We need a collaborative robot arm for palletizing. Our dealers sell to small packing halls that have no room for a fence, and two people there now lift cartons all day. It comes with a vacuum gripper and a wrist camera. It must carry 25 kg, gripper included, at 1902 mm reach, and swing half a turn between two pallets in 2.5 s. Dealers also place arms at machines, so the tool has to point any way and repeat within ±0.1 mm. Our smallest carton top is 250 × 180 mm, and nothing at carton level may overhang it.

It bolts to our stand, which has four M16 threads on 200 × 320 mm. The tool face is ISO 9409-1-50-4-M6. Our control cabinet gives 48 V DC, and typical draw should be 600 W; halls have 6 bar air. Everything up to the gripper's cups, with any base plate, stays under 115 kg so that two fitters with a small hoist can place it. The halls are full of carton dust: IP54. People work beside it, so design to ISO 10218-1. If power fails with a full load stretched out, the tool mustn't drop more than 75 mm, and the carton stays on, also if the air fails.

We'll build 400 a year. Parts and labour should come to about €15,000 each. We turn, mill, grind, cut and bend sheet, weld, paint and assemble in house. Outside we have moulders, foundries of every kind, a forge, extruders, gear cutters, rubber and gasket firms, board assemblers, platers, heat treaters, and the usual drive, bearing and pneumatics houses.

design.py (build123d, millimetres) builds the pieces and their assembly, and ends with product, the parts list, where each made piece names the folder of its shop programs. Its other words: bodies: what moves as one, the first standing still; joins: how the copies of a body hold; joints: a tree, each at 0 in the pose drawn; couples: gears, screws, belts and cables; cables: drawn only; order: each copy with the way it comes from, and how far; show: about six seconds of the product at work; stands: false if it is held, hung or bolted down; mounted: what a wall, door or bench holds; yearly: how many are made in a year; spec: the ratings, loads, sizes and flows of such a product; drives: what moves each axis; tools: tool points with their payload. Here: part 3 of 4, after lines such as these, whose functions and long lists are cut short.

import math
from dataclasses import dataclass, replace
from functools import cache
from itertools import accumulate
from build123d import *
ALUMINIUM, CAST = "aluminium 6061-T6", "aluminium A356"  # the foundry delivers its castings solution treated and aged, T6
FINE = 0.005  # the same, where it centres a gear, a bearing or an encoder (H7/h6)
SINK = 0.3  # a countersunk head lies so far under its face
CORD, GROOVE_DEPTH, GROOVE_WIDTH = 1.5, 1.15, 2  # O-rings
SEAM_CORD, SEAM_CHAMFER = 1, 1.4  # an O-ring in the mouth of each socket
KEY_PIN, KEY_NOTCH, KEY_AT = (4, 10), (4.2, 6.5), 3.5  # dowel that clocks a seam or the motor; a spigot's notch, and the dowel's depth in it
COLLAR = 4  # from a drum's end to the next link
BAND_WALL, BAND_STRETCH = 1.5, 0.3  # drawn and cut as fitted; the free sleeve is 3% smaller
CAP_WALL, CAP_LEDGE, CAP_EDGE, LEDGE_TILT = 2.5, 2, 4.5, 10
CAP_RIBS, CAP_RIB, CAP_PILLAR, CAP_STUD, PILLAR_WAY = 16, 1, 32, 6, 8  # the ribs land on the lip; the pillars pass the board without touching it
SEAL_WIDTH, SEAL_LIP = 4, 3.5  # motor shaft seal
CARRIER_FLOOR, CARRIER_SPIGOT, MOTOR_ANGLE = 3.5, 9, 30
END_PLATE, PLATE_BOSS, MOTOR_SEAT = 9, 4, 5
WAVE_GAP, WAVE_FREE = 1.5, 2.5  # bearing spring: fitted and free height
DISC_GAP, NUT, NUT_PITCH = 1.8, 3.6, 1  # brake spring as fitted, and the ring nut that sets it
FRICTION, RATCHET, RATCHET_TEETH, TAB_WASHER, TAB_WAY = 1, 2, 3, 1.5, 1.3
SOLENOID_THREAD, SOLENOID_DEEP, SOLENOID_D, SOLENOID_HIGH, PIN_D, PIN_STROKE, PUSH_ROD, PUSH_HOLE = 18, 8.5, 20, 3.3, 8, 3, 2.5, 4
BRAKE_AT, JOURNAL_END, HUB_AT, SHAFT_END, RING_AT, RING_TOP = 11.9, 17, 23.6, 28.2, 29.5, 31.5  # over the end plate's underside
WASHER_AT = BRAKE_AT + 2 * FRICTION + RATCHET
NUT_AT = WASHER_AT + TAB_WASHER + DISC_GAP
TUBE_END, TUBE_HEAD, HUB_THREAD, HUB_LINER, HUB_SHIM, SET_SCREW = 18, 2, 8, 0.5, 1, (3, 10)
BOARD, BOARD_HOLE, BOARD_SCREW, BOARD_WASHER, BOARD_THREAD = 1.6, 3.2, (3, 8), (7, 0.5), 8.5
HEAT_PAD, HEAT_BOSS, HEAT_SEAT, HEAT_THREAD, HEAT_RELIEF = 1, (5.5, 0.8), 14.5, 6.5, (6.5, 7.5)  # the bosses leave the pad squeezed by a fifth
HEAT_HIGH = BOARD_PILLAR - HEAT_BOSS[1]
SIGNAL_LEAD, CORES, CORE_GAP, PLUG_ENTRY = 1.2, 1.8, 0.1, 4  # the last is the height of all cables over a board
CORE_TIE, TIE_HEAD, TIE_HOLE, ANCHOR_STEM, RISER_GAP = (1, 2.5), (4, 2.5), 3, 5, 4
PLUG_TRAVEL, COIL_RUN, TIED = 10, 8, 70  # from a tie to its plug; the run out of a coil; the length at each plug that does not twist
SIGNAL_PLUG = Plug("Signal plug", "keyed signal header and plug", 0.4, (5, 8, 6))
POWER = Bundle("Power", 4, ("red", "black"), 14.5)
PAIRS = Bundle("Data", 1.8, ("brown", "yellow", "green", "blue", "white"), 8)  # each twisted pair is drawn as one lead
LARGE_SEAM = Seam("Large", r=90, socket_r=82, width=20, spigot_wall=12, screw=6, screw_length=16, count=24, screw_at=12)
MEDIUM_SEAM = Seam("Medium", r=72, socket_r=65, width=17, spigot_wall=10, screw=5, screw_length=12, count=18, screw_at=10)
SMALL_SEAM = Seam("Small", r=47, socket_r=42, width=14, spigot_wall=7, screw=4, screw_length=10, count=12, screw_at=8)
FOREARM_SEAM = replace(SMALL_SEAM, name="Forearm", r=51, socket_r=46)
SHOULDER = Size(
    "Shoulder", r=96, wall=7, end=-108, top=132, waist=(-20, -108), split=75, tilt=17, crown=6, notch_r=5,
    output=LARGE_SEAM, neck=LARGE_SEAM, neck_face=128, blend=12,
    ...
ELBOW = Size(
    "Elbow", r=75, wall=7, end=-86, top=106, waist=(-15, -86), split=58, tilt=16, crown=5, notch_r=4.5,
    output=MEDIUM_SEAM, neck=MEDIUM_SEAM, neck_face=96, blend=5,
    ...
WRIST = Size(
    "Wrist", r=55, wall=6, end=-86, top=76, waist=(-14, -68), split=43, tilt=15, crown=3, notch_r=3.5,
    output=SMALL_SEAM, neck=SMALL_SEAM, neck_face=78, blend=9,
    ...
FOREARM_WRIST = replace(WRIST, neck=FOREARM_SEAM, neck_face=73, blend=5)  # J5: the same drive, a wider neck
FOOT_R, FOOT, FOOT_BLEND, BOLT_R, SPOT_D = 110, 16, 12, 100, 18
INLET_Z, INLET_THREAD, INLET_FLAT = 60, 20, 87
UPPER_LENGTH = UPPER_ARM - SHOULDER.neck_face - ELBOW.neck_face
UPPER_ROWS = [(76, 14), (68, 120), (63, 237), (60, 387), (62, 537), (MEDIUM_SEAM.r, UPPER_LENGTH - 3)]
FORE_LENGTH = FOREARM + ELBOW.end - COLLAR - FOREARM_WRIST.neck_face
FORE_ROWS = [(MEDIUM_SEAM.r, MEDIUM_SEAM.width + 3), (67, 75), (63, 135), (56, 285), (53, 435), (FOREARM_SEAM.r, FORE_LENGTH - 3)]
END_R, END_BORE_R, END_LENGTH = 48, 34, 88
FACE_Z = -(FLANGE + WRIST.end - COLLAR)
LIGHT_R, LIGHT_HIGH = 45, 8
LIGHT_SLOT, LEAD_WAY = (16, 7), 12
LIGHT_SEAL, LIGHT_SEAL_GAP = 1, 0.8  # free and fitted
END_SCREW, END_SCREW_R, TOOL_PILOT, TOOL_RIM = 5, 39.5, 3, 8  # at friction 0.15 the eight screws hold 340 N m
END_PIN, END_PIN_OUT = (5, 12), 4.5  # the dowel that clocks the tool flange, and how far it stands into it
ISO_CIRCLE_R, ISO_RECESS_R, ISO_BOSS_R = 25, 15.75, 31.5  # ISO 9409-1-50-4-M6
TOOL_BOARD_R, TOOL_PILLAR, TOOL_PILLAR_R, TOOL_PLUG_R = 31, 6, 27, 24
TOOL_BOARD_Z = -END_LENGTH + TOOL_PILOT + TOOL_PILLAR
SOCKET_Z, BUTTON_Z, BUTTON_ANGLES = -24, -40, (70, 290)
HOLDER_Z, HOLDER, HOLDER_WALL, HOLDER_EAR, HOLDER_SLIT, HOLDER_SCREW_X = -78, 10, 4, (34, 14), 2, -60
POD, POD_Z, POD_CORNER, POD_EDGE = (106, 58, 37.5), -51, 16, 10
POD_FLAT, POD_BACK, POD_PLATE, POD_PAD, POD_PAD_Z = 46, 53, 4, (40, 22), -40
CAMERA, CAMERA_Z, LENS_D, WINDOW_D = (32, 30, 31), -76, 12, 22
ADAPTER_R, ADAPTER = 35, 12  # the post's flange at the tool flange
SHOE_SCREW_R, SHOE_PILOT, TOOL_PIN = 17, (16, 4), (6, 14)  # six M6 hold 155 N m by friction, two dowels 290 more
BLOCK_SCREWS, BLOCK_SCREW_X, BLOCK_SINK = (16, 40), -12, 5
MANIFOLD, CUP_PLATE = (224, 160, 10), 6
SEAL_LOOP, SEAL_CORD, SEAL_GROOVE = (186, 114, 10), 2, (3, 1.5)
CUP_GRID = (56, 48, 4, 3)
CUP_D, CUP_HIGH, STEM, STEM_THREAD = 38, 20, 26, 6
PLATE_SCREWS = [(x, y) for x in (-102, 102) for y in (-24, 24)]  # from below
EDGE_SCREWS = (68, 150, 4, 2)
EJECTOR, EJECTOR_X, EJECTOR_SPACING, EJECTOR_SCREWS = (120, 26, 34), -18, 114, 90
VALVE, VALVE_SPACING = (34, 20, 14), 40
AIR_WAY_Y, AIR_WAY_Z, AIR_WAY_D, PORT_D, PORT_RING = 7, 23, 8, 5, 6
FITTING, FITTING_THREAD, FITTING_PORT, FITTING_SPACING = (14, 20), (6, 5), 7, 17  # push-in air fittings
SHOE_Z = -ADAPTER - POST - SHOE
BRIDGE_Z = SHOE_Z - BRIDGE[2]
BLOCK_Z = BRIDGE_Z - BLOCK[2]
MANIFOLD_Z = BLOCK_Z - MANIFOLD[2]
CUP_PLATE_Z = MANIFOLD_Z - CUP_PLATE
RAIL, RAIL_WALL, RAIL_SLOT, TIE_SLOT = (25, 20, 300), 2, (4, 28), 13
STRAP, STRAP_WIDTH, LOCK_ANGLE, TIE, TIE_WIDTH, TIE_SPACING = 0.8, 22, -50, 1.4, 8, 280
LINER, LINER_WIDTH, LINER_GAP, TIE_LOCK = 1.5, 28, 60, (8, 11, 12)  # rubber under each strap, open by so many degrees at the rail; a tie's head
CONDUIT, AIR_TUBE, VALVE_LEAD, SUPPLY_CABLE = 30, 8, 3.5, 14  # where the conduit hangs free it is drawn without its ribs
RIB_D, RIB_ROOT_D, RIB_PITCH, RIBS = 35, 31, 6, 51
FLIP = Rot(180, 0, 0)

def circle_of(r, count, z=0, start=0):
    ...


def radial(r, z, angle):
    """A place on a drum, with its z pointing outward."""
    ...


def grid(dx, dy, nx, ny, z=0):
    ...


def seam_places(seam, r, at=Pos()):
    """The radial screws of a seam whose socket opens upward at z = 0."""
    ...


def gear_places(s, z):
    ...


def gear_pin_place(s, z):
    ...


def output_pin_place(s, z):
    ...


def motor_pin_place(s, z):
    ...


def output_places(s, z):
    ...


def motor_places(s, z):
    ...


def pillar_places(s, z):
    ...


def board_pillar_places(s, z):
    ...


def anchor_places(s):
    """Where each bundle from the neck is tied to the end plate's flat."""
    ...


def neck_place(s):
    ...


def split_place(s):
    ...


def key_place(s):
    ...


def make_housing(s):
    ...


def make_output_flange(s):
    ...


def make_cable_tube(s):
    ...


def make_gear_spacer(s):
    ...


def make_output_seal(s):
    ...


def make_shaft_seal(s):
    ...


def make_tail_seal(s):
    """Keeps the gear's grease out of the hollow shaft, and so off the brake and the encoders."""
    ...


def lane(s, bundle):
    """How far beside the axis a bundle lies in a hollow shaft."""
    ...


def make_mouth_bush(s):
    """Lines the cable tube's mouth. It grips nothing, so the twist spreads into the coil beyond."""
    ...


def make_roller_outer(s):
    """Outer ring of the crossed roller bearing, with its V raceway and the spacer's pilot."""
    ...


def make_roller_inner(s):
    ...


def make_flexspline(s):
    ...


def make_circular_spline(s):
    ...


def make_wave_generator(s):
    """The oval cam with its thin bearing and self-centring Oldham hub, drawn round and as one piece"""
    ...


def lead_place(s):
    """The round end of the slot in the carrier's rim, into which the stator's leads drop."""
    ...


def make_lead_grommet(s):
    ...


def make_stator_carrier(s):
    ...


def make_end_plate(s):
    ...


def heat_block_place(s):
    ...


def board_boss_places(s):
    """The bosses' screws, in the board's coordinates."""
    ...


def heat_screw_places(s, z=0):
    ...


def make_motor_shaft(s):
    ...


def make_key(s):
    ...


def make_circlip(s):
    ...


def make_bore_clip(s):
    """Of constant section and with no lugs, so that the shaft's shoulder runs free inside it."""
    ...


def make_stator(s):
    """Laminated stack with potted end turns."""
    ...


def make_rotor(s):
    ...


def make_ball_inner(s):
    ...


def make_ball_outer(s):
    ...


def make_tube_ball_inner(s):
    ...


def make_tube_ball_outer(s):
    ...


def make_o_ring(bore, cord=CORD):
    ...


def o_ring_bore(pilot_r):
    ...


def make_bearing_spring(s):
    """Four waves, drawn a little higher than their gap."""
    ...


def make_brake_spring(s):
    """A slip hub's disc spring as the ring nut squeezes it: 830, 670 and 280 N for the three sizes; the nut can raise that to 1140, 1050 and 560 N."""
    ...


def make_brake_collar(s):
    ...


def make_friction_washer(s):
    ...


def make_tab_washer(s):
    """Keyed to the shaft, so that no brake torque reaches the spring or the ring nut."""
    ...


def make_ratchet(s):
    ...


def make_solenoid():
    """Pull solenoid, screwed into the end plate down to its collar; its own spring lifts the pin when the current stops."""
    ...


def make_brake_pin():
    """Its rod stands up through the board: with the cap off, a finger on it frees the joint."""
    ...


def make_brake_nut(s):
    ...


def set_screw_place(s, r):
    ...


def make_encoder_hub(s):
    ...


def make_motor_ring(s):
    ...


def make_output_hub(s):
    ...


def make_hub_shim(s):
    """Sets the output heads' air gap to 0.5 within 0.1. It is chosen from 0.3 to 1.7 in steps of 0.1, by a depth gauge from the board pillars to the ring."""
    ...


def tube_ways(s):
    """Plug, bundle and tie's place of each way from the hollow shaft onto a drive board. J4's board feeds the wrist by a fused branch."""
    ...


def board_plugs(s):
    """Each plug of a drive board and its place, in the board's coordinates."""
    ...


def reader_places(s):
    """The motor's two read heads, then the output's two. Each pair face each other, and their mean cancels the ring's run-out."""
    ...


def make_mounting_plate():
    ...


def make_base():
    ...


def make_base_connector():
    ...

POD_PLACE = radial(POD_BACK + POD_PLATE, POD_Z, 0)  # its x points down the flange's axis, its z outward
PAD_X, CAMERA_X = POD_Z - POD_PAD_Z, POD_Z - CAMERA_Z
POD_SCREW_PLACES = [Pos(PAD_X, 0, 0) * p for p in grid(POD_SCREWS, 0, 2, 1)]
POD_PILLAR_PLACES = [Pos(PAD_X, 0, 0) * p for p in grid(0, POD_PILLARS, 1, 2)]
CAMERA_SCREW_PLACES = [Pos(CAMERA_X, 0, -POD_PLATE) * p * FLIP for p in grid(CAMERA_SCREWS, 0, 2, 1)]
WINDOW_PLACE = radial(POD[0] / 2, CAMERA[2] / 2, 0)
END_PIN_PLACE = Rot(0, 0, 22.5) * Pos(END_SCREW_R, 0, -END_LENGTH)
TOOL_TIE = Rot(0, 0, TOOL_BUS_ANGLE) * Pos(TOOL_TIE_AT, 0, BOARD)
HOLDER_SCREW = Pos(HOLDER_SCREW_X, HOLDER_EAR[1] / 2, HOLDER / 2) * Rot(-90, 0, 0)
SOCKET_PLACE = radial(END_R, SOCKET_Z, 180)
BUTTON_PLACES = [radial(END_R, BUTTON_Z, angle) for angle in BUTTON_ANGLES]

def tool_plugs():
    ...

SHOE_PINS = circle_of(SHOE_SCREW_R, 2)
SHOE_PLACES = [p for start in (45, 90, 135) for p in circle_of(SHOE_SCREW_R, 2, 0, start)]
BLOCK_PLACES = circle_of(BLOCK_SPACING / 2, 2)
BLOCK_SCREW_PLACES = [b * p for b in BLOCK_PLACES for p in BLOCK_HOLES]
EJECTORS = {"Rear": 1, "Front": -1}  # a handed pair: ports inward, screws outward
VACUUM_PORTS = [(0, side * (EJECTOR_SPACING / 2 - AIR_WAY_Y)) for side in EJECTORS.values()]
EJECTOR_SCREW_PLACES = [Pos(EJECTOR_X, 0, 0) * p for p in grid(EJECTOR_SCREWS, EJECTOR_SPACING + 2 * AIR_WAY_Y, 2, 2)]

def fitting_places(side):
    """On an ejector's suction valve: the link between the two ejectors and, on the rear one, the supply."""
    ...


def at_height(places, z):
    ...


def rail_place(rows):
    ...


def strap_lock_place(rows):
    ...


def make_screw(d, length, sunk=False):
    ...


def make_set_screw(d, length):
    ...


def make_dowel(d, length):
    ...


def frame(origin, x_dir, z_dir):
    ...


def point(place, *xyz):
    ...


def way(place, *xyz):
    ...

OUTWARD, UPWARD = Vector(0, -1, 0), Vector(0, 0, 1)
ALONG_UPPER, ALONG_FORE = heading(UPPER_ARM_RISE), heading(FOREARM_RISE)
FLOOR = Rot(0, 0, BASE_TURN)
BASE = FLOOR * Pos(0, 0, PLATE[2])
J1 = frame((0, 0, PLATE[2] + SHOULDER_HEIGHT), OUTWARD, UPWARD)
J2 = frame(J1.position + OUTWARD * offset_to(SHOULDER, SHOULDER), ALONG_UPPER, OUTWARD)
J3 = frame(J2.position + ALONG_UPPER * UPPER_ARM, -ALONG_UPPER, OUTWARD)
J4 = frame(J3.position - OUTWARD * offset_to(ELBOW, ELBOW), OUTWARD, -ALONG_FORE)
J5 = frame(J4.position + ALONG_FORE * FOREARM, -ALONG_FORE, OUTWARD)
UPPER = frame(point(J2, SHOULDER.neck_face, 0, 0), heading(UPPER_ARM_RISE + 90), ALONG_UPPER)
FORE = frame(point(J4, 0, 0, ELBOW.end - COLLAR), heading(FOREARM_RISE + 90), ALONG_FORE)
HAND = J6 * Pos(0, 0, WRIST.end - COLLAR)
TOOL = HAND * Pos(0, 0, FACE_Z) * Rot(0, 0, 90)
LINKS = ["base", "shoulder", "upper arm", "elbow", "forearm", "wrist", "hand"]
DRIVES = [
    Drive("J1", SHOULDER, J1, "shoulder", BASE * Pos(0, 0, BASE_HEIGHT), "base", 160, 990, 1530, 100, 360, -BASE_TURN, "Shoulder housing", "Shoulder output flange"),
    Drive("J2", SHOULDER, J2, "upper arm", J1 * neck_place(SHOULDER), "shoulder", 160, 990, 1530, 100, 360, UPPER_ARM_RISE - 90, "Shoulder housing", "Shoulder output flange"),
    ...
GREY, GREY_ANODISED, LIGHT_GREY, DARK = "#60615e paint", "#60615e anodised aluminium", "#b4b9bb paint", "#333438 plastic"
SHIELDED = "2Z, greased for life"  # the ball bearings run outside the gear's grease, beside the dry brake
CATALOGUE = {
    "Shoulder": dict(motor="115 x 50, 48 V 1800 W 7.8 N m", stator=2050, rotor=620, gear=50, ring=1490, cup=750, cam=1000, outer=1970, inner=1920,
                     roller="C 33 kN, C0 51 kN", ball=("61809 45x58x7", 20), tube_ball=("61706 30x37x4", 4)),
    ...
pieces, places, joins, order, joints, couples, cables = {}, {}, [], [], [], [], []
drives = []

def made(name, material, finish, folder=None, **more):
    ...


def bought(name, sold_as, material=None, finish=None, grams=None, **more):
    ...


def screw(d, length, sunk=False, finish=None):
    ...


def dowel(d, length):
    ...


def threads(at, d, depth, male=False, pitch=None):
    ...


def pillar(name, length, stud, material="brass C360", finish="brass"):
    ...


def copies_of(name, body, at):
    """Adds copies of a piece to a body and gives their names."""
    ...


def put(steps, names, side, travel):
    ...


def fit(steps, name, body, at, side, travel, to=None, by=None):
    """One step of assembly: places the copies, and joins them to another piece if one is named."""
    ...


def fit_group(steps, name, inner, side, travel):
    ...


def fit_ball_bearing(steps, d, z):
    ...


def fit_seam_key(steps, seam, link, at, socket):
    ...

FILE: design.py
def motor_steps(d):
    """Motor, brake, motor encoder and wave generator, built up in the stator carrier."""
    s, at, n, data = d.size, d.place, d.size.name, CATALOGUE[d.size.name]
    link, rotor_body, steps, shaft_steps, plate_steps = d.drum_link, f"{d.name} rotor", [], [], []
    up, down, tip = way(at, 0, 0, 1), way(at, 0, 0, -1), at * Pos(0, 0, s.deck_top - CARRIER_SPIGOT)
    motor, seal = f"frameless motor {data['motor']}", f"shaft seal {2 * s.journal_r:g}x{2 * (s.journal_r + SEAL_LIP):g}x{SEAL_WIDTH}"
    carrier = fit(steps, made(f"{n} stator carrier", ALUMINIUM, "aluminium"), link, at, up, 0)
    for z, side in ((s.deck_top, down), (s.plate_z, up)):
        fit(steps, dowel(*KEY_PIN), link, at * motor_pin_place(s, z - KEY_PIN[1] / 2), side, 20, carrier, "press")
    fit(steps, bought(f"{n} carrier O-ring", f"ORING {o_ring_bore(s.deck_bore_r):g}x{CORD}"), link, tip * Pos(0, 0, 3), down, 10)
    stator = fit(steps, bought(f"{n} stator", motor, "electrical steel M270-35A", "copper", data["stator"]), link, at, up, 90, carrier, "glue")
    fit(steps, bought(f"{n} lead grommet", f"slit sleeve grommet for a {s.lead_way:g} mm hole", "silicone", "black rubber", 0.5),
        link, at * lead_place(s), up, 25, carrier, "glue")
    washer = f"wave spring washer for a {2 * s.ball_r:g} mm bore, 4 waves, strip {s.wave}, free height {WAVE_FREE}"
    fit(steps, bought(f"{n} bearing wave washer", washer, "spring steel", "blackened steel", flexible=True), link, at * Pos(0, 0, s.spring_z), up, 90)
    shaft = fit(shaft_steps, made(f"{n} motor shaft", "alloy steel 42CrMo4", "steel",
                                  threads=threads([Pos(0, 0, s.plate_z + HUB_AT)], s.nut_thread, HUB_AT - NUT_AT, True, NUT_PITCH)), rotor_body, at, up, 0)
    rotor = fit(shaft_steps, bought(f"{n} rotor", motor, "steel C45", "blackened steel", data["rotor"]), rotor_body, at, up, 100, shaft, "glue")
    front = fit_ball_bearing(shaft_steps, d, s.front_bearing_z)
    fit_group(steps, f"{d.name} shaft", shaft_steps, up, 180)
    fit(steps, bought(f"{n} shaft seal", seal, "rubber NBR", "black rubber", 3), link, tip * Pos(0, 0, SEAL_WIDTH) * FLIP, down, 90, carrier, "press")
    plate = fit(plate_steps, made(f"{n} end plate", ALUMINIUM, "aluminium"), link, at, up, 0)
    fit(plate_steps, made("Board pillar", "stainless steel 303", "stainless steel"), link, [at * p for p in board_pillar_places(s, s.plate_top)], up, 20, plate, "press")
    for bundle, place in anchor_places(s).items():
        fit(plate_steps, bought(f"{bundle.name} anchor", f"push-mount cable tie {CORE_TIE[1]} mm for a {TIE_HOLE} mm hole, bundle {bundle.width:.0f} mm", "PA6", "black plastic", 0.2, flexible=True),
            link, at * place, way(at, 1, 0, 0), 15, plate, "press")
    rear = fit_ball_bearing(plate_steps, d, s.plate_z)
    clip = "constant-section circlip without lugs {:g}x{:g}, wall {:g}, for a DIN 472 groove".format(2 * s.ball_r, *s.bore_clip[1:])
    fit(plate_steps, bought(f"{n} bore circlip", clip, "spring steel", "blackened steel", flexible=True), link, at, down, 20)
    fit_group(steps, f"{d.name} end plate", plate_steps, up, 40)
    joins.extend([ring, shaft, "press"] for ring in (front, rear))
    fit_brake(steps, d, shaft)
    hub = fit(steps, made(f"{n} encoder hub", ALUMINIUM, "aluminium"), rotor_body, at, up, 20)
    set_screw = at * set_screw_place(s, s.hub_seat_r - FINE + SET_SCREW[1])
    fit(steps, bought("Set screw", "ISO4026 M{}x{}".format(*SET_SCREW)), rotor_body, set_screw, way(set_screw, 0, 0, 1), 20)
    fit(steps, bought(f"{n} motor encoder ring", f"magnetic encoder ring {2 * s.journal_r + 22:g} mm", "stainless steel 430", "blackened steel", round(s.journal_r / 2)),
        rotor_body, at, up, 20, hub, "glue")
    key = f"{s.key[0]}x{s.key[0]}x{s.key[1]}"
    fit(steps, bought(f"Key {key}", f"parallel key DIN 6885 A {key}", "steel C45", "steel"), rotor_body, at * key_place(s), way(at, 1, 0, 0), 90)
    cam = fit(steps, gear_part(d, "wave generator", "bearing steel 100Cr6", "steel", data["cam"]), rotor_body, at, down, 70)
    fit(steps, bought(f"{n} circlip", f"circlip DIN 471 {2 * s.cam_seat_r:g}x{s.clip[1]:g}", "spring steel", "blackened steel", flexible=True), rotor_body, at, down, 70)
    sense = up if LINKS.index(d.output_link) > LINKS.index(link) else down
    joints.append({"name": rotor_body, "type": "hinge", "on": link, "moves": rotor_body, "at": point(at, 0, 0, s.deck_top), "axis": sense})
    drives.append({"joint": d.name, "by": [stator, rotor], "rated": d.rated, "peak": d.peak, "speed": d.speed, "brake": True})
    return steps, cam


def fit_brake(steps, d, shaft):
    """The nut is set until the ratchet slips at a measured 9, 6 and 2 N m: over the rated load, and within each gear's peak torque.

    As drawn that takes a friction of 0.21 to 0.23; the springs reach it from 0.16 up."""
    s, at, n, link, rotor_body, up = d.size, d.place, d.size.name, d.drum_link, f"{d.name} rotor", way(d.place, 0, 0, 1)
    solenoid = "brake solenoid 48 V, 2 W holding, 8 W for 0.1 s to pull in, with push rod and return spring, 0.3 N extended and 1 N withdrawn"
    seat, brake = at * Pos(0, s.pin_r, s.plate_top), at * Pos(0, 0, s.plate_z + BRAKE_AT)
    pair = (copies_of(bought("Brake solenoid", solenoid, "steel C45", "zinc steel", 18, threads=threads([Pos()], SOLENOID_THREAD, SOLENOID_DEEP, True, NUT_PITCH)), link, seat)
            + copies_of(bought("Brake pin", solenoid, "hardened shaft steel", "steel", 6), f"{d.name} brake pin", seat))
    put(steps, pair, up, 50)
    fit(steps, made(f"{n} brake collar", "steel C45", "steel"), rotor_body, at, up, 30, shaft, "press")
    washer = made(f"{n} friction washer", "phenolic laminate", "#5a4632 plastic")  # friction 0.2 to 0.25 on dry steel
    lining = fit(steps, washer, rotor_body, brake, up, 20)
    ratchet = fit(steps, made(f"{n} ratchet", "spring steel", "steel"), f"{d.name} ratchet", brake * Pos(0, 0, FRICTION), up, 20)
    fit(steps, washer, rotor_body, brake * Pos(0, 0, FRICTION + RATCHET), up, 20)
    fit(steps, made(f"{n} tab washer", "spring steel", "steel"), rotor_body, at * Pos(0, 0, s.plate_z + WASHER_AT), up, 20)
    disc = f"slip hub disc spring {2 * s.journal_r + 14:g}x{2 * s.journal_r + 0.3:g}x{s.disc[0]:g}, free height {s.disc[1]:g}"
    fit(steps, bought(f"{n} brake disc spring", disc, "spring steel", "blackened steel"), rotor_body, at * Pos(0, 0, s.plate_z + WASHER_AT + TAB_WASHER), up, 20)
    fit(steps, made(f"{n} brake nut", ALUMINIUM, "aluminium", threads=threads([Pos(0, 0, s.plate_z + NUT_AT + NUT)], s.nut_thread, NUT, pitch=NUT_PITCH)), rotor_body, at, up, 20)
    joints.append({"name": f"{d.name} brake slip", "type": "hinge", "on": rotor_body, "moves": f"{d.name} ratchet", "at": point(brake, 0, 0, FRICTION + RATCHET / 2),
                   "axis": up, "holds_by": [lining, ratchet]})
    joints.append({"name": f"{d.name} brake", "type": "slide", "on": link, "moves": f"{d.name} brake pin", "at": point(seat, 0, 0, SOLENOID_HIGH),
                   "axis": up, "range": [0, PIN_STROKE], "holds_by": pair})  # held down by the coil's current and lifted by the unit's spring


def gear_part(d, part, *about, **more):
    sold_as = f"strain wave gear set size {CATALOGUE[d.size.name]['gear']}, {d.ratio}:1"
    return bought(f"{'Roll' if d.name == 'J4' else d.size.name} {part}", sold_as, *about, **more)


def gear_steps(d, out_at):
    """Output bearing, flexspline, spacer and circular spline, stacked on their dowels on the bench."""
    s, at, n, data = d.size, d.place, d.size.name, CATALOGUE[d.size.name]
    link, out, up, down, steps, cup_steps, spacer_steps = d.drum_link, d.output_link, way(at, 0, 0, 1), way(at, 0, 0, -1), [], [], []
    bearing = (f"crossed roller bearing {2 * s.pilot_r:g}x{2 * s.bearing_r:g}x{s.bearing_width} with mounting holes, {data['roller']}", "bearing steel 100Cr6", "steel")
    inner = copies_of(bought(f"{n} roller bearing inner ring", *bearing, data["inner"]), out, out_at)
    put(steps, copies_of(bought(f"{n} roller bearing outer ring", *bearing, data["outer"]), link, at) + inner, up, 0)
    fit(steps, dowel(*s.output_pin), out, out_at * output_pin_place(s, s.bearing_z + (s.bearing_width - s.output_pin[1]) / 2), up, 40, inner[0], "press")
    cup = fit(cup_steps, gear_part(d, "flexspline", "alloy steel 42CrMo4", "steel", data["cup"],
                                   threads=threads(output_places(s, s.cup_z + s.boss), s.output_screws[0], s.boss)), out, out_at, up, 0)
    fit(cup_steps, bought(f"{n} tail seal", f"shaft seal {2 * s.tail_r:g}x{2 * s.tail_seal_r:g}x{SEAL_WIDTH}", "rubber NBR", "black rubber", 2),
        out, out_at * Pos(0, 0, s.tail_seal_z), up, 70, cup, "press")
    fit_group(steps, f"{d.name} cup", cup_steps, up, 20)
    spacer = fit(spacer_steps, made(f"{n} gear spacer", s.spacer, "aluminium" if s.spacer == ALUMINIUM else "steel"), link, at, up, 0)
    for middle, side in ((s.cup_z, down), (s.ring_z + s.ring_width / 2, up)):
        fit(spacer_steps, dowel(*s.gear_pin), link, at * gear_pin_place(s, middle - s.gear_pin[1] / 2), side, 30, spacer, "press")
    fit_group(steps, f"{d.name} spacer", spacer_steps, up, 100)
    fit(steps, gear_part(d, "circular spline", "ductile iron", "blackened steel", data["ring"]), link, at, up, 50)
    return steps, cup


def board_steps(name, link, at, plugs):
    steps = []
    board = fit(steps, made(name, "FR4", "green plastic"), link, at, None, 0)
    for plug, place in plugs:
        colour = "yellow plastic" if plug.poles in (2, 3) else "white plastic"
        fit(steps, bought(plug.name, plug.sold_as, "PA6", colour, plug.grams), link, at * place, way(at * place, 0, 0, 1), 15, board, "solder")
    return steps, board


def drive_board_steps(d):
    """Of the headers toward the hollow shaft, only those that this joint uses are fitted."""
    s, link, at = d.size, d.drum_link, d.place * Pos(0, 0, d.size.board_z)
    unused = [use for use, (_, bundle, _) in tube_ways(s).items() if bundle not in d.bundles]
    steps, board = board_steps(f"{s.name} drive board", link, at, [plug for use, plug in board_plugs(s).items() if use not in unused])
    fit(steps, bought("Read head", "magnetic encoder read head 3.3 V", "PA6", "black plastic", 0.4), link, [at * p for p in reader_places(s)], way(at, 0, 0, -1), 15, board, "solder")
    return steps, board


def tie_place(d, bundle):
    return next(d.place * Pos(0, 0, d.size.board_z) * tie for _, held, tie in tube_ways(d.size).values() if held == bundle)


def tie_down(steps, bundle, link, at, board):
    """Threaded once the plug is in, and cut to pull it."""
    sold_as = f"cable tie {CORE_TIE[1]} x 100 mm with a cushion sleeve, bundle {bundle.width:.0f} mm"
    names = copies_of(bought(f"{bundle.name} cable tie", sold_as, "PA6", "black plastic", 0.2, flexible=True), link, at)
    steps.append({"put": names, "in_place": "tied"})
    joins.append([names[0], board, "tie"])


def joint_steps(d):
    """A whole drum. The gear goes in from the output's side; the motor brings the wave generator in last, from the cap's side, as it is turned slowly."""
    s, at, n, data = d.size, d.place, d.size.name, CATALOGUE[d.size.name]
    link, out, out_at, steps, flange_steps, hub_steps = d.drum_link, d.output_link, d.socket * Pos(0, 0, COLLAR - s.end), [], [], []
    up, down = way(at, 0, 0, 1), way(at, 0, 0, -1)
    inner_link, outer_link = sorted((link, out), key=LINKS.index)
    joints.append({"name": d.name, "type": "hinge", "on": inner_link, "moves": outer_link, "at": point(at, 0, 0, s.bearing_z + s.bearing_width / 2),
                   "axis": up, "range": [-d.limit - d.angle, d.limit - d.angle]})
    housing = fit(steps, made(d.housing, CAST, GREY), link, at, up, 0)
    fit_seam_key(steps, s.neck, link, at * neck_place(s), housing)
    gear, cup = gear_steps(d, out_at)
    fit_group(steps, f"{d.name} gear", gear, down, 130)
    fit(steps, screw(*s.gear_screws[:2]), link, [at * p * FLIP for p in gear_places(s, s.gear_head_z)], down, 130)
    seal = f"shaft seal {2 * s.land_r:g}x{2 * s.seal_bore_r:g}x{s.seal_width}"
    fit(steps, bought(f"{n} output seal", seal, "rubber NBR", "black rubber", round(s.bearing_r / 3)), link, at * Pos(0, 0, s.end), down, 20, housing, "press")
    flange = fit(flange_steps, made(d.flange, "aluminium 7075-T6", {"J1": GREY_ANODISED, "J2": GREY_ANODISED, "J6": "black anodised aluminium"}.get(d.name, "aluminium"), f"{n} output flange"), out, out_at, down, 0)
    tube_end = Pos(0, 0, s.plate_z + TUBE_END)
    hub_thread = ([tube_end], 2 * s.tube_ball[0], HUB_THREAD)
    tube = fit(flange_steps, made(f"{n} cable tube", ALUMINIUM, "aluminium", threads=threads(*hub_thread, False, NUT_PITCH)), out, out_at, down, 240, flange, "press")
    fit_group(steps, f"{d.name} output", flange_steps, down, 240)
    fit(steps, screw(*s.output_screws[:2]), out, [out_at * p * FLIP for p in output_places(s, s.flange_z)], down, 80)
    fit(steps, bought(f"{n} mouth bush", f"flanged cable bush for a {2 * s.tube_bore_r:g} mm hole", "PA6", "white plastic"), out, out_at, down, 30, tube, "press")
    motor, cam = motor_steps(d)
    fit_group(steps, f"{d.name} motor", motor, up, 200)
    fit(steps, screw(*s.motor_screws[:2]), link, [at * p for p in motor_places(s, s.plate_z + MOTOR_SEAT)], up, 130)
    couples.append({"follows": f"{d.name} rotor", "drive": d.name, "ratio": -d.ratio, "between": [cam, cup], "unit": True})
    sold = (f"deep groove ball bearing {data['tube_ball'][0]} {SHIELDED}", "bearing steel 100Cr6", "steel", data["tube_ball"][1])
    put(steps, copies_of(bought(f"{n} tube bearing outer ring", *sold), f"{d.name} rotor", at * tube_end)
        + copies_of(bought(f"{n} tube bearing inner ring", *sold), out, out_at * tube_end), up, 30)
    fit(steps, bought(f"{n} encoder shim", f"inner ring shim washer {2 * s.tube_ball[0]:g}x{2 * s.tube_ball[0] + 2:g}x{HUB_SHIM}", "stainless steel 304", "stainless steel"), out, out_at * tube_end, up, 30)
    hub = fit(hub_steps, made(f"{n} output hub", ALUMINIUM, "aluminium", threads=threads(*hub_thread, True, NUT_PITCH)), out, out_at, up, 0)
    fit(hub_steps, bought(f"{n} output encoder ring", f"absolute magnetic encoder ring {2 * s.journal_r + 6:g} mm", "stainless steel 430", "blackened steel", round(s.journal_r / 2)),
        out, out_at, up, 10, hub, "glue")
    fit(hub_steps, bought(f"{n} cable bush", f"flanged cable bush for a {2 * s.hub_bore_r:g} mm hole", "PA6", "white plastic"), out, out_at, up, 30, hub, "press")
    fit_group(steps, f"{d.name} output hub", hub_steps, up, 40)
    fit(steps, pillar("Cap pillar", CAP_PILLAR, CAP_STUD, "free-cutting steel 11SMnPb30", "zinc steel"), link, [at * p for p in pillar_places(s, s.plate_top)], up, 40)
    block, pad = ("Shoulder heat block", "Shoulder thermal pad") if s == SHOULDER else ("Heat block", "Thermal pad")
    block = fit(steps, made(block, ALUMINIUM, "aluminium"), link, at * heat_block_place(s), up, 60)
    fit(steps, screw(3, 20), link, [at * p for p in heat_screw_places(s, HEAT_SEAT)], up, 60)
    fit(steps, bought(pad, f"self-adhesive insulating thermal gap pad {HEAT_PAD} mm, 6 W/mK", "silicone", "grey rubber"),
        link, at * heat_block_place(s) * Pos(0, 0, HEAT_HIGH), up, 30, block, "glue")
    electronics, board = drive_board_steps(d)
    fit_group(steps, f"{d.name} board", electronics, up, 40)
    fit(steps, bought("Board screw", "socket screw M{}x{} with captive washer".format(*BOARD_SCREW), "stainless steel 304", "stainless steel",
                      threads=threads([Pos()], BOARD_SCREW[0], BOARD_SCREW[1] - BOARD_WASHER[1], male=True)),
        link, [at * Pos(0, 0, s.board_z) * p for p in board_pillar_places(s, BOARD) + board_boss_places(s)], up, 30)
    return steps, housing, board


def close_seam(seam, link, at, socket, band, colour):
    """The O-ring goes in ahead of the link just added; then the radial screws, and the band over their heads."""
    ring = copies_of(bought(f"{seam.name} seam O-ring", f"ORING {2 * seam.socket_r:g}x{SEAM_CORD}"), link, at * Pos(0, 0, -0.35 * SEAM_CORD))
    order.insert(-1, {**order[-1], "put": ring})
    for place in seam_places(seam, seam.r - BAND_WALL - SINK, at):
        fit(order, screw(seam.screw, seam.screw_length, sunk=True), link, place, way(place, 0, 0, 1), 25)
    names = copies_of(made(band, "rubber EPDM", colour, f"{seam.name} band"), link, at)
    order.append({"put": names, "in_place": "opened"})  # a closed ring that waits on the neck and is then rolled over the heads
    joins.append([names[0], socket, "press"])


def build_arm():
    up, grey, black = [0, 0, 1], "#60615e rubber", "black rubber"
    plate = fit(order, made("Mounting plate", "mild steel S235", "#77736e paint"), "base", FLOOR, up, 0)
    fit(order, bought("Base dowel", "ISO2338 8x20"), "base", [BASE * p for p in circle_of(BOLT_R, 2, -12)], up, 30, plate, "press")
    base = fit(order, made("Base", CAST, "#969b9c paint"), "base", BASE, up, 30)
    fit_seam_key(order, LARGE_SEAM, "base", DRIVES[0].socket, base)
    fit(order, screw(10, 30, finish="zinc steel"), "base", [BASE * p for p in circle_of(BOLT_R, 4, FOOT - 2, 45)], up, 150)
    inlet = BASE * radial(INLET_FLAT, INLET_Z, 90)
    fit(order, bought("Base connector", "sealed hybrid bulkhead connector M20 with plug, 60 V 60 A, with 10 control pins", "brass C360", "nickel", 160,
                      threads=threads([Pos()], INLET_THREAD, 12, True, 1.5)), "base", inlet, way(inlet, 0, 0, 1), 30)
    housings, boards = [], []

    def add_drum(index, side):
        steps, housing, board = joint_steps(DRIVES[index])
        fit_group(order, f"{DRIVES[index].name} drum", steps, list(side), 60)
        housings.append(housing)
        boards.append(board)

    add_drum(0, UPWARD)
    close_seam(LARGE_SEAM, "base", DRIVES[0].socket, base, "Large grey band", grey)
    add_drum(1, OUTWARD)
    close_seam(LARGE_SEAM, "shoulder", DRIVES[1].socket, housings[0], "Large grey band", grey)
    fit(order, made("Upper arm", CAST, GREY), "upper arm", UPPER, list(ALONG_UPPER), 60)
    close_seam(LARGE_SEAM, "upper arm", J2 * neck_place(SHOULDER), housings[1], "Large black band", black)
    add_drum(2, ALONG_UPPER)
    close_seam(MEDIUM_SEAM, "upper arm", J3 * neck_place(ELBOW), housings[2], "Medium black band", black)
    add_drum(3, -OUTWARD)
    close_seam(MEDIUM_SEAM, "elbow", DRIVES[2].socket, housings[3], "Medium grey band", grey)
    steps = []
    forearm = fit(steps, made("Forearm", CAST, GREY), "forearm", FORE, up, 0)
    fit_seam_key(steps, MEDIUM_SEAM, "forearm", DRIVES[3].socket, forearm)
    fit_group(order, "forearm tube", steps, list(ALONG_FORE), 60)
    close_seam(MEDIUM_SEAM, "forearm", DRIVES[3].socket, forearm, "Medium grey band", grey)
    add_drum(4, ALONG_FORE)
    close_seam(FOREARM_SEAM, "forearm", J5 * neck_place(FOREARM_WRIST), housings[4], "Forearm band", black)
    add_drum(5, -OUTWARD)
    close_seam(SMALL_SEAM, "wrist", DRIVES[4].socket, housings[5], "Small grey band", grey)
    steps, end_housing = end_module_steps()
    fit_group(order, "end module", steps, [0, 0, -1], 40)
    close_seam(SMALL_SEAM, "hand", HAND, end_housing, "Small light band", "#b4b9bb rubber")
    for d, housing, board in zip(DRIVES, housings, boards):
        s, top = d.size, way(d.place, 0, 0, 1)
        for bundle in d.bundles:
            tie_down(order, bundle, d.drum_link, tie_place(d, bundle), board)
        fit(order, made(f"{s.name} cap gasket", "foam", "black rubber"), d.drum_link, d.place * split_place(s), top, 100, housing, "glue")
        fit(order, made(f"{s.name} cap", "PC-ABS", DARK), d.drum_link, d.place, top, 100)
        fit(order, screw(3, 6), d.drum_link, [d.place * p for p in pillar_places(s, s.notch_z)], top, 30)


def end_module_steps():
    up, down, steps = [0, 0, 1], [0, 0, -1], []
    housing = fit(steps, made("End housing", ALUMINIUM, LIGHT_GREY), "hand", HAND, up, 0)
    fit_seam_key(steps, SMALL_SEAM, "hand", HAND, housing)
    fit(steps, dowel(*END_PIN), "hand", HAND * END_PIN_PLACE * Pos(0, 0, -END_PIN_OUT), down, 20, housing, "press")
    holder = HAND * Pos(0, 0, HOLDER_Z)
    ear = holder * HOLDER_SCREW
    fit(steps, made("Cable holder", "acetal (POM)", "black plastic"), "hand", holder, down, 40, housing, "clamp")
    fit(steps, screw(4, 20), "hand", ear, way(ear, 0, 0, 1), 60)
    fit(steps, bought("Nut M4", "ISO10511 M4"), "hand", ear * Pos(0, 0, -HOLDER_EAR[1]) * FLIP, way(ear, 0, 0, -1), 60)
    fine_thread = threads([Pos()], 8, 13, True, 1)
    fit(steps, bought("Tool socket", "M8 8-pin socket with plug, 30 V 1.5 A", "brass C360", "black plastic", 12, threads=fine_thread),
        "hand", HAND * SOCKET_PLACE, way(HAND * SOCKET_PLACE, 0, 0, 1), 50)
    for place in BUTTON_PLACES:
        fit(steps, bought("Teach button", "piezo touch button M8, 24 V 0.2 A", "stainless steel 304", "stainless steel", 5, threads=fine_thread),
            "hand", HAND * place, way(HAND * place, 0, 0, 1), 30)
    return steps, housing


def build_tool_flange():
    """Closes the end module last: all leads hang out of its open end, and are plugged into the tool board on the flange."""
    up, down, steps = [0, 0, 1], [0, 0, -1], []
    seal = made("Light ring gasket", "silicone", "#dfe8e4 rubber")
    fit(order, seal, "hand", HAND * Pos(0, 0, LIGHT_HIGH - LIGHT_SEAL - END_LENGTH), down, 20)
    fit(order, made("Light ring", "acrylic", "#dfe8e4 plastic"), "hand", HAND, down, 20)
    fit(order, seal, "hand", HAND * Pos(0, 0, -END_LENGTH), down, 20)
    fit(steps, made("Tool flange", "aluminium 7075-T6", "aluminium"), "hand", HAND, up, 0)
    fit(steps, pillar("Tool board pillar", TOOL_PILLAR, 6), "hand", [HAND * p for p in circle_of(TOOL_PILLAR_R, 4, TOOL_PILOT - END_LENGTH, 22.5)], up, 20)
    electronics, board = board_steps("Tool board", "hand", HAND * Pos(0, 0, TOOL_BOARD_Z), tool_plugs().values())
    fit_group(steps, "tool board", electronics, up, 20)
    fit(steps, screw(3, 6), "hand", [HAND * p for p in circle_of(TOOL_PILLAR_R, 4, TOOL_BOARD_Z + BOARD, 22.5)], up, 30)
    tie_down(steps, PAIRS, "hand", HAND * Pos(0, 0, TOOL_BOARD_Z) * TOOL_TIE, board)
    fit_group(order, "tool flange", steps, down, 40)
    fit(order, screw(END_SCREW, 12), "hand", [HAND * p * FLIP for p in circle_of(END_SCREW_R, 8, END_SCREW - END_LENGTH - TOOL_RIM)], down, 30)


def build_camera():
    at, steps, cover_steps = HAND * POD_PLACE, [], []
    out = way(at, 0, 0, 1)
    fit(steps, made("Camera plate", ALUMINIUM, LIGHT_GREY), "hand", at, out, 0)
    fit(steps, bought("Camera", "5 megapixel autofocus colour camera with ring lamp, 24 V 3 W", "PC", "black plastic", 55,
                      threads=threads([p * Pos(0, 0, -POD_PLATE) for p in CAMERA_SCREW_PLACES], 3, 6)), "hand", at, out, 20)
    fit(steps, screw(3, 8, sunk=True), "hand", [at * p * Pos(0, 0, -SINK) for p in CAMERA_SCREW_PLACES], way(at, 0, 0, -1), 20)
    fit_group(order, "camera", steps, out, 30)
    fit(order, screw(4, 20), "hand", [at * p for p in POD_SCREW_PLACES], out, 50)
    fit(order, bought("Cable bush", f"slit sleeve grommet for a {LEAD_WAY} mm hole", "silicone", "black rubber", 0.6), "hand", at * Pos(PAD_X, 0, 0), out, 50, "Camera plate-1", "press")
    fit(order, pillar("Camera pillar", POD[2] - CAP_WALL, 4), "hand", [at * p for p in POD_PILLAR_PLACES], out, 40)
    fit(order, made("Camera gasket", "foam", "#a9afb2 rubber"), "hand", at, out, 50, "Camera plate-1", "glue")
    cover = fit(cover_steps, made("Camera cover", "PC-ABS", "#a9afb2 plastic"), "hand", at, out, 0)
    fit(cover_steps, bought("Camera window", f"glass window {WINDOW_D} x 2", "glass", "clear", 1.9), "hand", at * WINDOW_PLACE, [0, 0, -1], 10, cover, "glue")
    fit_group(order, "camera cover", cover_steps, out, 50)
    fit(order, screw(3, 8), "hand", [at * Pos(0, 0, POD[2]) * p for p in POD_PILLAR_PLACES], out, 20)


def build_gripper():
    up, down, steps, post_steps = [0, 0, 1], [0, 0, -1], [], []

    def on_tool(spots, z, turn=Pos()):
        return [TOOL * p * turn for p in at_height(spots, z)]

    fit(steps, made("Manifold", ALUMINIUM, "#3c4044 paint"), "hand", TOOL * Pos(0, 0, MANIFOLD_Z), up, 0)
    fit(steps, bought("Manifold O-ring", f"O-ring 180 x {SEAL_CORD}", "rubber NBR", "black rubber"), "hand", TOOL * Pos(0, 0, MANIFOLD_Z + SEAL_GROOVE[1] / 2), down, 20)
    fit(steps, made("Cup plate", ALUMINIUM, "#3c4044 paint"), "hand", TOOL * Pos(0, 0, CUP_PLATE_Z), down, 20)
    fit(steps, screw(4, 12), "hand", on_tool(PLATE_SCREWS, CUP_PLATE_Z, FLIP), down, 20)
    fit(steps, screw(4, 16, finish="zinc steel"), "hand", on_tool(grid(*EDGE_SCREWS), BLOCK_Z), up, 20)
    fit(steps, bought("Cup stem", "barbed suction cup fitting M6 with sealing ring and flow check valve", "brass C360", "nickel", 16, threads=threads([FLIP], STEM_THREAD, CUP_PLATE, male=True)),
        "hand", on_tool(grid(*CUP_GRID), CUP_PLATE_Z), down, 20)
    cups = copies_of(bought("Suction cup", f"bellows suction cup {CUP_D} mm", "rubber NBR", "black rubber", 7), "hand", on_tool(grid(*CUP_GRID), CUP_PLATE_Z - STEM))
    put(steps, cups, down, 20)
    joins.extend([cup, cup.replace("Suction cup", "Cup stem"), "press"] for cup in cups)
    # Without current the ejectors suck; without air their non-return valves keep the vacuum until it leaks away through the cardboard.
    # On command, only the blow-off valve lets a carton go.
    ejector = "vacuum ejector, normally open, with blow-off and non-return valves, vacuum sensor and silencer, 24 V 3 W, 6 bar"
    fit(steps, bought("Port O-ring", f"ORING {PORT_RING}x{CORD}"), "hand", on_tool(VACUUM_PORTS, BLOCK_Z + GROOVE_DEPTH / 2), up, 20)
    for name, side in EJECTORS.items():
        place = TOOL * Pos(EJECTOR_X, side * EJECTOR_SPACING / 2, BLOCK_Z)
        unit = (copies_of(bought(f"{name} ejector", ejector, "PA6-GF30", "black plastic", 230, threads=threads(fitting_places(side), FITTING_THREAD[0], FITTING_PORT)), "hand", place)
                + copies_of(bought(f"{name} ejector silencer", ejector, "HDPE", "white plastic", 15), "hand", place))
        put(steps, unit, up, 20)
        joins.append([*unit, "press"])  # the silencer comes clipped into its ejector
        fit(steps, bought("Air fitting", f"push-in fitting M{FITTING_THREAD[0]} for {AIR_TUBE} mm tube", "brass C360", "#4a6296 plastic", 9,
                          threads=threads([Pos()], *FITTING_THREAD, male=True)), "hand", [place * p for p in fitting_places(side)], up, 20)
    fit(steps, screw(4, 40), "hand", on_tool(EJECTOR_SCREW_PLACES, BLOCK_Z + EJECTOR[2]), up, 60)
    fit(steps, made("Gripper block", "acetal (POM)", "#123fb0 plastic"), "hand", on_tool(BLOCK_PLACES, BLOCK_Z), up, 60)
    pin = bought("Tool dowel", "ISO2338 {}x{}".format(*TOOL_PIN))
    post = fit(post_steps, made("Post", "aluminium 7075-T6", "aluminium"), "hand", TOOL, up, 0)
    fit(post_steps, pin, "hand", on_tool(SHOE_PINS, SHOE_Z - TOOL_PIN[1] / 2), down, 20, post, "press")
    fit(post_steps, made("Gripper bridge", ALUMINIUM, "#4d565c paint"), "hand", TOOL * Pos(0, 0, BRIDGE_Z), down, 20)
    fit(post_steps, screw(6, 20), "hand", on_tool(SHOE_PLACES, BRIDGE_Z, FLIP), down, 30)
    fit_group(steps, "post", post_steps, up, 40)
    fit(steps, screw(5, 45), "hand", on_tool(BLOCK_SCREW_PLACES, SHOE_Z - BLOCK_SINK), up, 60)
    fit(order, pin, "hand", HAND * Pos(ISO_CIRCLE_R, 0, FACE_Z - TOOL_PIN[1] / 2), down, 20, "Tool flange-1", "press")
    fit_group(order, "gripper", steps, down, 30)
    fit(order, screw(6, 20), "hand", on_tool(circle_of(ISO_CIRCLE_R, 4, 0, 45), -ADAPTER, FLIP), down, 30)  # a straight driver has 190 mm beside the post

def build_hose_rail(link, at, rows, tube, strap_name):
    rail_at, sold_as = at * rail_place(rows), f"worm-drive band clamp {STRAP_WIDTH} x {2 * rows[3][0]:g} mm"
    rail = fit(order, made("Hose rail", "aluminium 6063-T6", "black paint"), link, rail_at, way(at, 1, 0, 0), 30)
    strap = copies_of(bought(strap_name, sold_as, "stainless steel 304", "stainless steel", 50, flexible=True), link, at * Pos(0, 0, rows[3][1]))
    lock = copies_of(bought(f"{strap_name} lock", sold_as, "stainless steel 304", "stainless steel", 20), link, at * strap_lock_place(rows))
    ties = copies_of(bought("Hose tie", f"cable tie {TIE_WIDTH} x 200 mm", "PA6", "black plastic", 2, flexible=True), link,
                     [rail_at * Pos(0, 0, side * TIE_SPACING / 2) for side in (-1, 1)])
    liner = copies_of(bought(f"{strap_name} liner", f"self-adhesive rubber band {LINER_WIDTH} x {LINER} for a {2 * rows[3][0]:g} mm clamp", "rubber EPDM", "black rubber"),
                      link, at * Pos(0, 0, rows[3][1]))
    order.extend([{"put": liner, "in_place": "wound"}, {"put": strap, "in_place": "threaded"}])
    put(order, lock, way(at * strap_lock_place(rows), 0, 0, 1), 20)
    conduit = fit(order, bought("Conduit", f"corrugated conduit {RIB_D} mm", "PA6", "black plastic", 35), link, rail_at * Pos(RAIL[0] + RIB_D / 2, 0, 0), way(rail_at, 1, 0, 0), 30)
    order.append({"put": ties, "in_place": "tied"})
    joins.extend([[liner[0], tube, "glue"], [strap[0], liner[0], "clamp"], [strap[0], rail, "clamp"], *([tie, held, "tie"] for tie in ties for held in (rail, conduit))])


# ================================================================ cables and hoses
def rounded(corners, radius):
    """The (link, point, direction) stations of straight runs between (link, point) corners, each corner rounded."""
    spots = [Vector(p) for _, p in corners]
    runs = [(b - a).normalized() for a, b in zip(spots, spots[1:])]
    through = [(corners[0][0], spots[0], runs[0])]
    for (link, _), corner, a, b in zip(corners[1:], spots[1:], runs, runs[1:]):
        half = math.radians(a.get_angle(b)) / 2
        if half < 0.1:
            through.append((link, corner, (a + b).normalized()))
            continue
        reach, crown = radius * math.tan(half), (b - a).normalized() * radius * (1 / math.cos(half) - 1)
        through += [(link, corner - a * reach, a), (link, corner + crown, (a + b).normalized()), (link, corner + b * reach, b)]
    return through + [(corners[-1][0], spots[-1], runs[-1])]


def cable(d, finish, corners, radius=None):
    lay(d, finish, rounded(corners, radius or 3 * d + 1))


def hose(d, finish, stations):
    """A hose that hangs in a smooth curve through (link, point) stations."""
    spots = [Vector(p) for _, p in stations]
    runs = [(b - a).normalized() for a, b in zip(spots, spots[1:])]
    lay(d, finish, [(link, p, (a + b).normalized()) for (link, _), p, a, b in zip(stations, spots, runs[:1] + runs, runs + runs[-1:])])


def lay(d, finish, through):
    cables.append({"d": d, "finish": finish, "through": [[link, [round(v, 2) for v in p], [round(v, 4) for v in t]] for link, p, t in through]})


def on(link, at, *spots):
    return [(link, point(at, *spot)) for spot in spots]


def lay_bundle(bundle, through, first_row, last_row):
    """Lays the cores round a centre line. They meet each plug along its row of pins, and turn evenly between the ties."""
    sides = [Vector(first_row)]
    for (_, _, a), (_, _, b) in zip(through, through[1:]):
        sides.append(sides[-1] - (a + b) * sides[-1].dot(b) / (1 + a.dot(b)))
    twist = math.atan2(sides[-1].cross(Vector(last_row)).dot(through[-1][2]), sides[-1].dot(Vector(last_row)))
    runs = [0, *accumulate((b[1] - a[1]).length for a, b in zip(through, through[1:]))]
    for k, colour in enumerate(bundle.colours):
        angles = [2 * math.pi * k / len(bundle.colours) + twist * min(max((run - TIED) / (runs[-1] - 2 * TIED), 0), 1) for run in runs]
        lay(bundle.d, f"{colour} plastic", [(link, spot + (side * math.cos(angle) + along.cross(side) * math.sin(angle)) * bundle.ring_r, along)
                                            for (link, spot, along), side, angle in zip(through, sides, angles)])


def coil_places(coil, beside):
    """Out of a hollow shaft along -z, aside, and round in widening turns until it heads along +x; each place's x lies along the cores."""
    bend, first_r = coil.bend, (1 + math.sqrt(2)) * coil.bend + beside
    out = [Pos(bend, -beside, 0) * Rot(0, angle, 0) * Pos(0, 0, -bend) for angle in (90, 60, 30)]
    aside = [Pos(bend, bend, -bend) * Rot(0, 0, angle) * Pos(0, -bend - beside, 0) for angle in range(0, 135, 27)]
    turns = [Rot(0, 0, 135 + 45 * k) * Pos(0, -first_r - coil.spread * k / 8, -bend - coil.drop * k / 8) for k in range(round(8 * coil.turns) + 1)]
    return [Rot(0, 0, coil.start) * place for place in out + aside + turns]


def through_joint(d, bundle, toward, beyond, last_row, run=COIL_RUN):
    """From a drive board's plug through its tie, loose down the hollow shaft, round the coil, and on by the corners beyond."""
    s, tie, count = d.size, tie_place(d, bundle), 6
    mouth = frame(point(d.place, 0, 0, s.flange_z - TUBE_HEAD), toward, way(d.place, 0, 0, 1))
    x, y, _ = way(d.place.inverse() * mouth * Rot(0, 0, d.coil.start), -1, 0, 0)
    twist, top, low = math.degrees(math.atan2(y, x)), s.plate_z, s.bearing_z
    top_lane, low_lane = lane(s, bundle), lane(s, bundle) * (len(d.bundles) > 1)
    shaft = [(d.drum_link if 2 * k <= count else d.output_link,
              point(d.place * Rot(0, 0, twist * k / count), 0, top_lane + (low_lane - top_lane) * k / count, top + (low - top) * k / count)) for k in range(count + 1)]
    board = on(d.drum_link, tie, (PLUG_TRAVEL, 0, PLUG_ENTRY), (0, 0, PLUG_ENTRY), (-s.tie_at, 0, PLUG_ENTRY))
    coil = [mouth * place for place in coil_places(d.coil, low_lane)]
    through = (rounded(board + shaft, bundle.bend) + [(d.output_link, place.position, Vector(way(place, 1, 0, 0))) for place in coil[:-1]]
               + rounded(on(d.output_link, coil[-1], (0, 0, 0), (run, 0, 0)) + beyond, bundle.bend))
    lay_bundle(bundle, through, way(tie, 0, -1, 0), last_row)


def neck_way(d, bundle):
    """Up through the anchor on a drum's end plate, and on to the plug on its drive board."""
    s, y = d.size, anchor_places(d.size)[bundle].position.Y
    return on(d.drum_link, d.place, (s.riser_x, y, s.plate_z - COIL_RUN), (s.riser_x, y, s.plug_z), (s.neck_plug_x, y, s.plug_z))


def build_harness():
    j1, j2, j3, j4, j5, j6 = DRIVES
    inlet, tool_tie = BASE * Rot(0, 0, 90), HAND * Pos(0, 0, TOOL_BOARD_Z) * TOOL_TIE
    for bundle in (POWER, PAIRS):
        y = lane(SHOULDER, bundle)
        through_joint(j1, bundle, way(inlet, 1, 0, 0), on("base", inlet, (40 + 2 * y, -y, INLET_Z), (INLET_FLAT - 12, -y, INLET_Z)), way(inlet, 0, 0, 1), 2 * COIL_RUN)
        arm = [corner for k in range(7) for corner in on("upper arm", UPPER * Rot(0, 0, 30 * k), (5 * y, 0, UPPER_LENGTH * k / 6))]
        lay_bundle(bundle, rounded(neck_way(j2, bundle)[::-1] + arm + neck_way(j3, bundle), bundle.bend), way(J2, 0, 1, 0), way(J3, 0, 1, 0))
    for d, fed in ((j2, j1), (j3, j4), (j5, j6)):
        for bundle in d.bundles:
            through_joint(d, bundle, way(fed.place, 0, 0, 1), neck_way(fed, bundle), way(fed.place, 0, 1, 0))
    for bundle in j4.bundles:
        arm = on("forearm", J5, *((FOREARM_WRIST.neck_face + FORE_LENGTH * k / 4, 5 * lane(WRIST, bundle), 0) for k in (3, 2, 1, 0)))
        through_joint(j4, bundle, way(J5, 0, 0, 1), arm + neck_way(j5, bundle), way(J5, 0, 1, 0), 2 * COIL_RUN)
    down = on("hand", tool_tie, (-2 * PAIRS.bend, 0, PLUG_ENTRY + 2 * PAIRS.bend), (-2 * PAIRS.bend, 0, PLUG_ENTRY), (PLUG_TRAVEL, 0, PLUG_ENTRY))
    through_joint(j6, PAIRS, way(tool_tie, -1, 0, 0), down, way(tool_tie, 0, 1, 0))
    for d in DRIVES:
        s = d.size
        for y, pin_y in ((k * (s.motor_lead + 0.1), k * s.motor_plug.pitch) for k in (-1, 0, 1)):
            cable(s.motor_lead, "orange rubber", on(d.drum_link, d.place, (s.stator_r - 1.6, y, s.lead_z), (s.lead_x, y, s.lead_z - s.motor_lead / 2),
                                                    (s.riser_x, pin_y, s.plug_z), (s.neck_plug_x, pin_y, s.plug_z)))
        (x, plug_y, _), coil_z = board_plugs(s)["brake"][1].position, s.plate_top + SOLENOID_HIGH / 2
        for y, finish in ((plug_y - CORES / 2, "blue rubber"), (plug_y + CORES / 2, "brown rubber")):
            rim_x = math.sqrt((SOLENOID_D / 2) ** 2 - (y - s.pin_r) ** 2)
            cable(SIGNAL_LEAD, finish, on(d.drum_link, d.place, (rim_x, y, coil_z), (x, y, coil_z), (x, y, s.board_z - SIGNAL_PLUG.size[2])))
    # Each grey lead to the tool board has a service loop of 60 mm that lies in the end housing and isn't drawn
    camera_x, inside_r, board_top = POD_BACK + POD_PLATE + CAMERA[2] / 2, END_R - 13, TOOL_BOARD_Z + BOARD
    cable(3, "grey rubber", on("hand", HAND, (camera_x, 0, CAMERA_Z + CAMERA[0] / 2), (camera_x, 0, POD_PAD_Z), (TOOL_PLUG_R, 0, POD_PAD_Z),
                               (TOOL_PLUG_R, 0, board_top + SIGNAL_PLUG.size[2])))
    for d, angle, z, use in zip((3, SIGNAL_LEAD, SIGNAL_LEAD), (180, *BUTTON_ANGLES), (SOCKET_Z, BUTTON_Z, BUTTON_Z), ("socket", "free button", "point button")):
        plug, place = tool_plugs()[use]
        for y in (-CORES / 2, CORES / 2) if d == SIGNAL_LEAD else (0,):
            cable(d, "grey rubber", on("hand", HAND * Rot(0, 0, angle), (inside_r, y, z), (TOOL_PLUG_R, y, z)) + on("hand", HAND * place, (0, y, TOOL_BOARD_Z + plug.size[2])))


def build_hose_pack():
    hose_x, valve_z = RAIL[0] + RIB_D / 2, BLOCK_Z + EJECTOR[2] + VALVE[2]
    upper_rail, fore_rail = UPPER * rail_place(UPPER_ROWS), FORE * rail_place(FORE_ROWS)
    on_rail = [(hose_x, 0, z) for z in (-170, -150, 150, 170)]
    # The pack has slack for the palletizing cycle; for full turns of J1, J2, J4 or the wrist it must come off
    conduit = (on("base", FLOOR, (-235, 440, CONDUIT / 2), (-175, 360, CONDUIT / 2 + 4))
               + on("shoulder", J1, (70, -150, -20))
               + on("upper arm", upper_rail, (hose_x + 14, -10, -270), *on_rail)
               + on("upper arm", UPPER, (88, -75, 645))
               + on("elbow", J4, (-58, -118, 28), (-98, -10, -48))
               + on("forearm", FORE, (76, -58, 48)) + on("forearm", fore_rail, *on_rail)
               + on("forearm", FORE, (58, 55, 520), (-30, 78, 520), (-115, 66, 492)))
    hose(CONDUIT, "black plastic", conduit)
    link_x, air_x = (EJECTOR_X + place.position.X for place in fitting_places(1))
    lead_x, valve_y, air_z = EJECTOR_X + VALVE_SPACING / 2, EJECTOR_SPACING / 2, valve_z + 4
    hose(AIR_TUBE, "white plastic", conduit + on("forearm", FORE, (-160, 58, 470), (-270, 20, 410), (-390, -60, 400), (-465, -170, 520))
         + on("hand", TOOL, (-190, 85, -180), (-110, 70, -130), *((air_x - x, valve_y, air_z + z) for x, z in ((16, 62), (0, 28), (0, 16), (0, 0)))))
    cable(VALVE_LEAD, "black plastic", on("hand", HAND * SOCKET_PLACE, (0, 0, 26), (0, 0, 62))
          + on("hand", TOOL, (0, 100, -120), (lead_x, valve_y, -180), (lead_x, valve_y, valve_z)), 30)
    for d, finish, x, z in ((AIR_TUBE, "white plastic", link_x, air_z), (VALVE_LEAD, "black plastic", lead_x + 13, valve_z)):  # on to the second ejector
        over = z + 3 * d + FITTING[1]
        cable(d, finish, on("hand", TOOL, (x, valve_y, z), (x, valve_y, over), (x, -valve_y, over), (x, -valve_y, z)))
    hose(SUPPLY_CABLE, "black rubber", on("base", BASE * radial(INLET_FLAT, INLET_Z, 90), (0, 0, 62), (0, 0, 90))
         + on("base", FLOOR, (45, 215, 72), (115, 195, 50), (160, 120, 10), (160, 60, 7)))


build_arm()
build_camera()
build_tool_flange()
build_gripper()
build_hose_rail("upper arm", UPPER, UPPER_ROWS, "Upper arm-1", "Upper arm strap")
build_hose_rail("forearm", FORE, FORE_ROWS, "Forearm-1", "Forearm strap")
build_harness()
build_hose_pack()


def placed(name, piece):
    return [place * piece for place in places[name]]


if __name__ == "__main__":
    assembly = Compound(children=[
        *placed("Mounting plate", make_mounting_plate()),  # Mounting plate
        *placed("Base dowel", make_dowel(8, 20)),  # Base dowel
        *placed("Base", make_base()),  # Base
        *placed("Dowel 4x10", make_dowel(*KEY_PIN)),  # Dowel 4x10
        *placed("Screw M10x30", make_screw(10, 30)),  # Screw M10x30
        *placed("Base connector", make_base_connector()),  # Base connector
        *placed("Shoulder housing", make_housing(SHOULDER)),  # Shoulder housing
        *placed("Shoulder stator carrier", make_stator_carrier(SHOULDER)),  # Shoulder stator carrier
        *placed("Shoulder carrier O-ring", make_o_ring(o_ring_bore(SHOULDER.deck_bore_r))),  # Shoulder carrier O-ring
        *placed("Shoulder stator", make_stator(SHOULDER)),  # Shoulder stator
        *placed("Shoulder lead grommet", make_lead_grommet(SHOULDER)),  # Shoulder lead grommet
        *placed("Shoulder ball bearing outer ring", make_ball_outer(SHOULDER)),  # Shoulder ball bearing outer ring
        *placed("Shoulder ball bearing inner ring", make_ball_inner(SHOULDER)),  # Shoulder ball bearing inner ring
        *placed("Shoulder motor shaft", make_motor_shaft(SHOULDER)),  # Shoulder motor shaft
        *placed("Shoulder rotor", make_rotor(SHOULDER)),  # Shoulder rotor
        *placed("Shoulder shaft seal", make_shaft_seal(SHOULDER)),  # Shoulder shaft seal
        *placed("Shoulder bearing wave washer", make_bearing_spring(SHOULDER)),  # Shoulder bearing wave washer
        *placed("Shoulder end plate", make_end_plate(SHOULDER)),  # Shoulder end plate
        *placed("Shoulder bore circlip", make_bore_clip(SHOULDER)),  # Shoulder bore circlip
        *placed("Brake solenoid", make_solenoid()),  # Brake solenoid
        *placed("Brake pin", make_brake_pin()),  # Brake pin
        *placed("Shoulder brake collar", make_brake_collar(SHOULDER)),  # Shoulder brake collar
        *placed("Shoulder friction washer", make_friction_washer(SHOULDER)),  # Shoulder friction washer
        *placed("Shoulder ratchet", make_ratchet(SHOULDER)),  # Shoulder ratchet
        *placed("Shoulder tab washer", make_tab_washer(SHOULDER)),  # Shoulder tab washer
        *placed("Shoulder brake disc spring", make_brake_spring(SHOULDER)),  # Shoulder brake disc spring
        *placed("Shoulder brake nut", make_brake_nut(SHOULDER)),  # Shoulder brake nut
        *placed("Shoulder encoder hub", make_encoder_hub(SHOULDER)),  # Shoulder encoder hub
        *placed("Set screw", make_set_screw(*SET_SCREW)),  # Set screw
        *placed("Shoulder motor encoder ring", make_motor_ring(SHOULDER)),  # Shoulder motor encoder ring
        *placed("Key 3x3x12", make_key(SHOULDER)),  # Key 3x3x12
        *placed("Screw M5x90", make_screw(5, 90)),  # Screw M5x90
        *placed("Shoulder wave generator", make_wave_generator(SHOULDER)),  # Shoulder wave generator
        *placed("Shoulder circlip", make_circlip(SHOULDER)),  # Shoulder circlip
        *placed("Shoulder circular spline", make_circular_spline(SHOULDER)),  # Shoulder circular spline
        *placed("Shoulder gear spacer", make_gear_spacer(SHOULDER)),  # Shoulder gear spacer
        *placed("Dowel 8x40", make_dowel(*SHOULDER.gear_pin)),  # Dowel 8x40
        *placed("Shoulder flexspline", make_flexspline(SHOULDER)),  # Shoulder flexspline
        *placed("Shoulder tail seal", make_tail_seal(SHOULDER)),  # Shoulder tail seal
        *placed("Shoulder roller bearing outer ring", make_roller_outer(SHOULDER)),  # Shoulder roller bearing outer ring
        *placed("Shoulder roller bearing inner ring", make_roller_inner(SHOULDER)),  # Shoulder roller bearing inner ring
        *placed("Dowel 5x35", make_dowel(*SHOULDER.output_pin)),  # Dowel 5x35
        *placed("Screw M8x95", make_screw(*SHOULDER.gear_screws[:2])),  # Screw M8x95
        *placed("Shoulder output seal", make_output_seal(SHOULDER)),  # Shoulder output seal
        *placed("Shoulder output flange", make_output_flange(SHOULDER)),  # Shoulder output flange
        *placed("Shoulder cable tube", make_cable_tube(SHOULDER)),  # Shoulder cable tube
        *placed("Shoulder mouth bush", make_mouth_bush(SHOULDER)),  # Shoulder mouth bush
        *placed("Shoulder encoder shim", make_hub_shim(SHOULDER)),  # Shoulder encoder shim
        *placed("Shoulder tube bearing outer ring", make_tube_ball_outer(SHOULDER)),  # Shoulder tube bearing outer ring
        *placed("Shoulder tube bearing inner ring", make_tube_ball_inner(SHOULDER)),  # Shoulder tube bearing inner ring
        *placed("Shoulder output hub", make_output_hub(SHOULDER)),  # Shoulder output hub
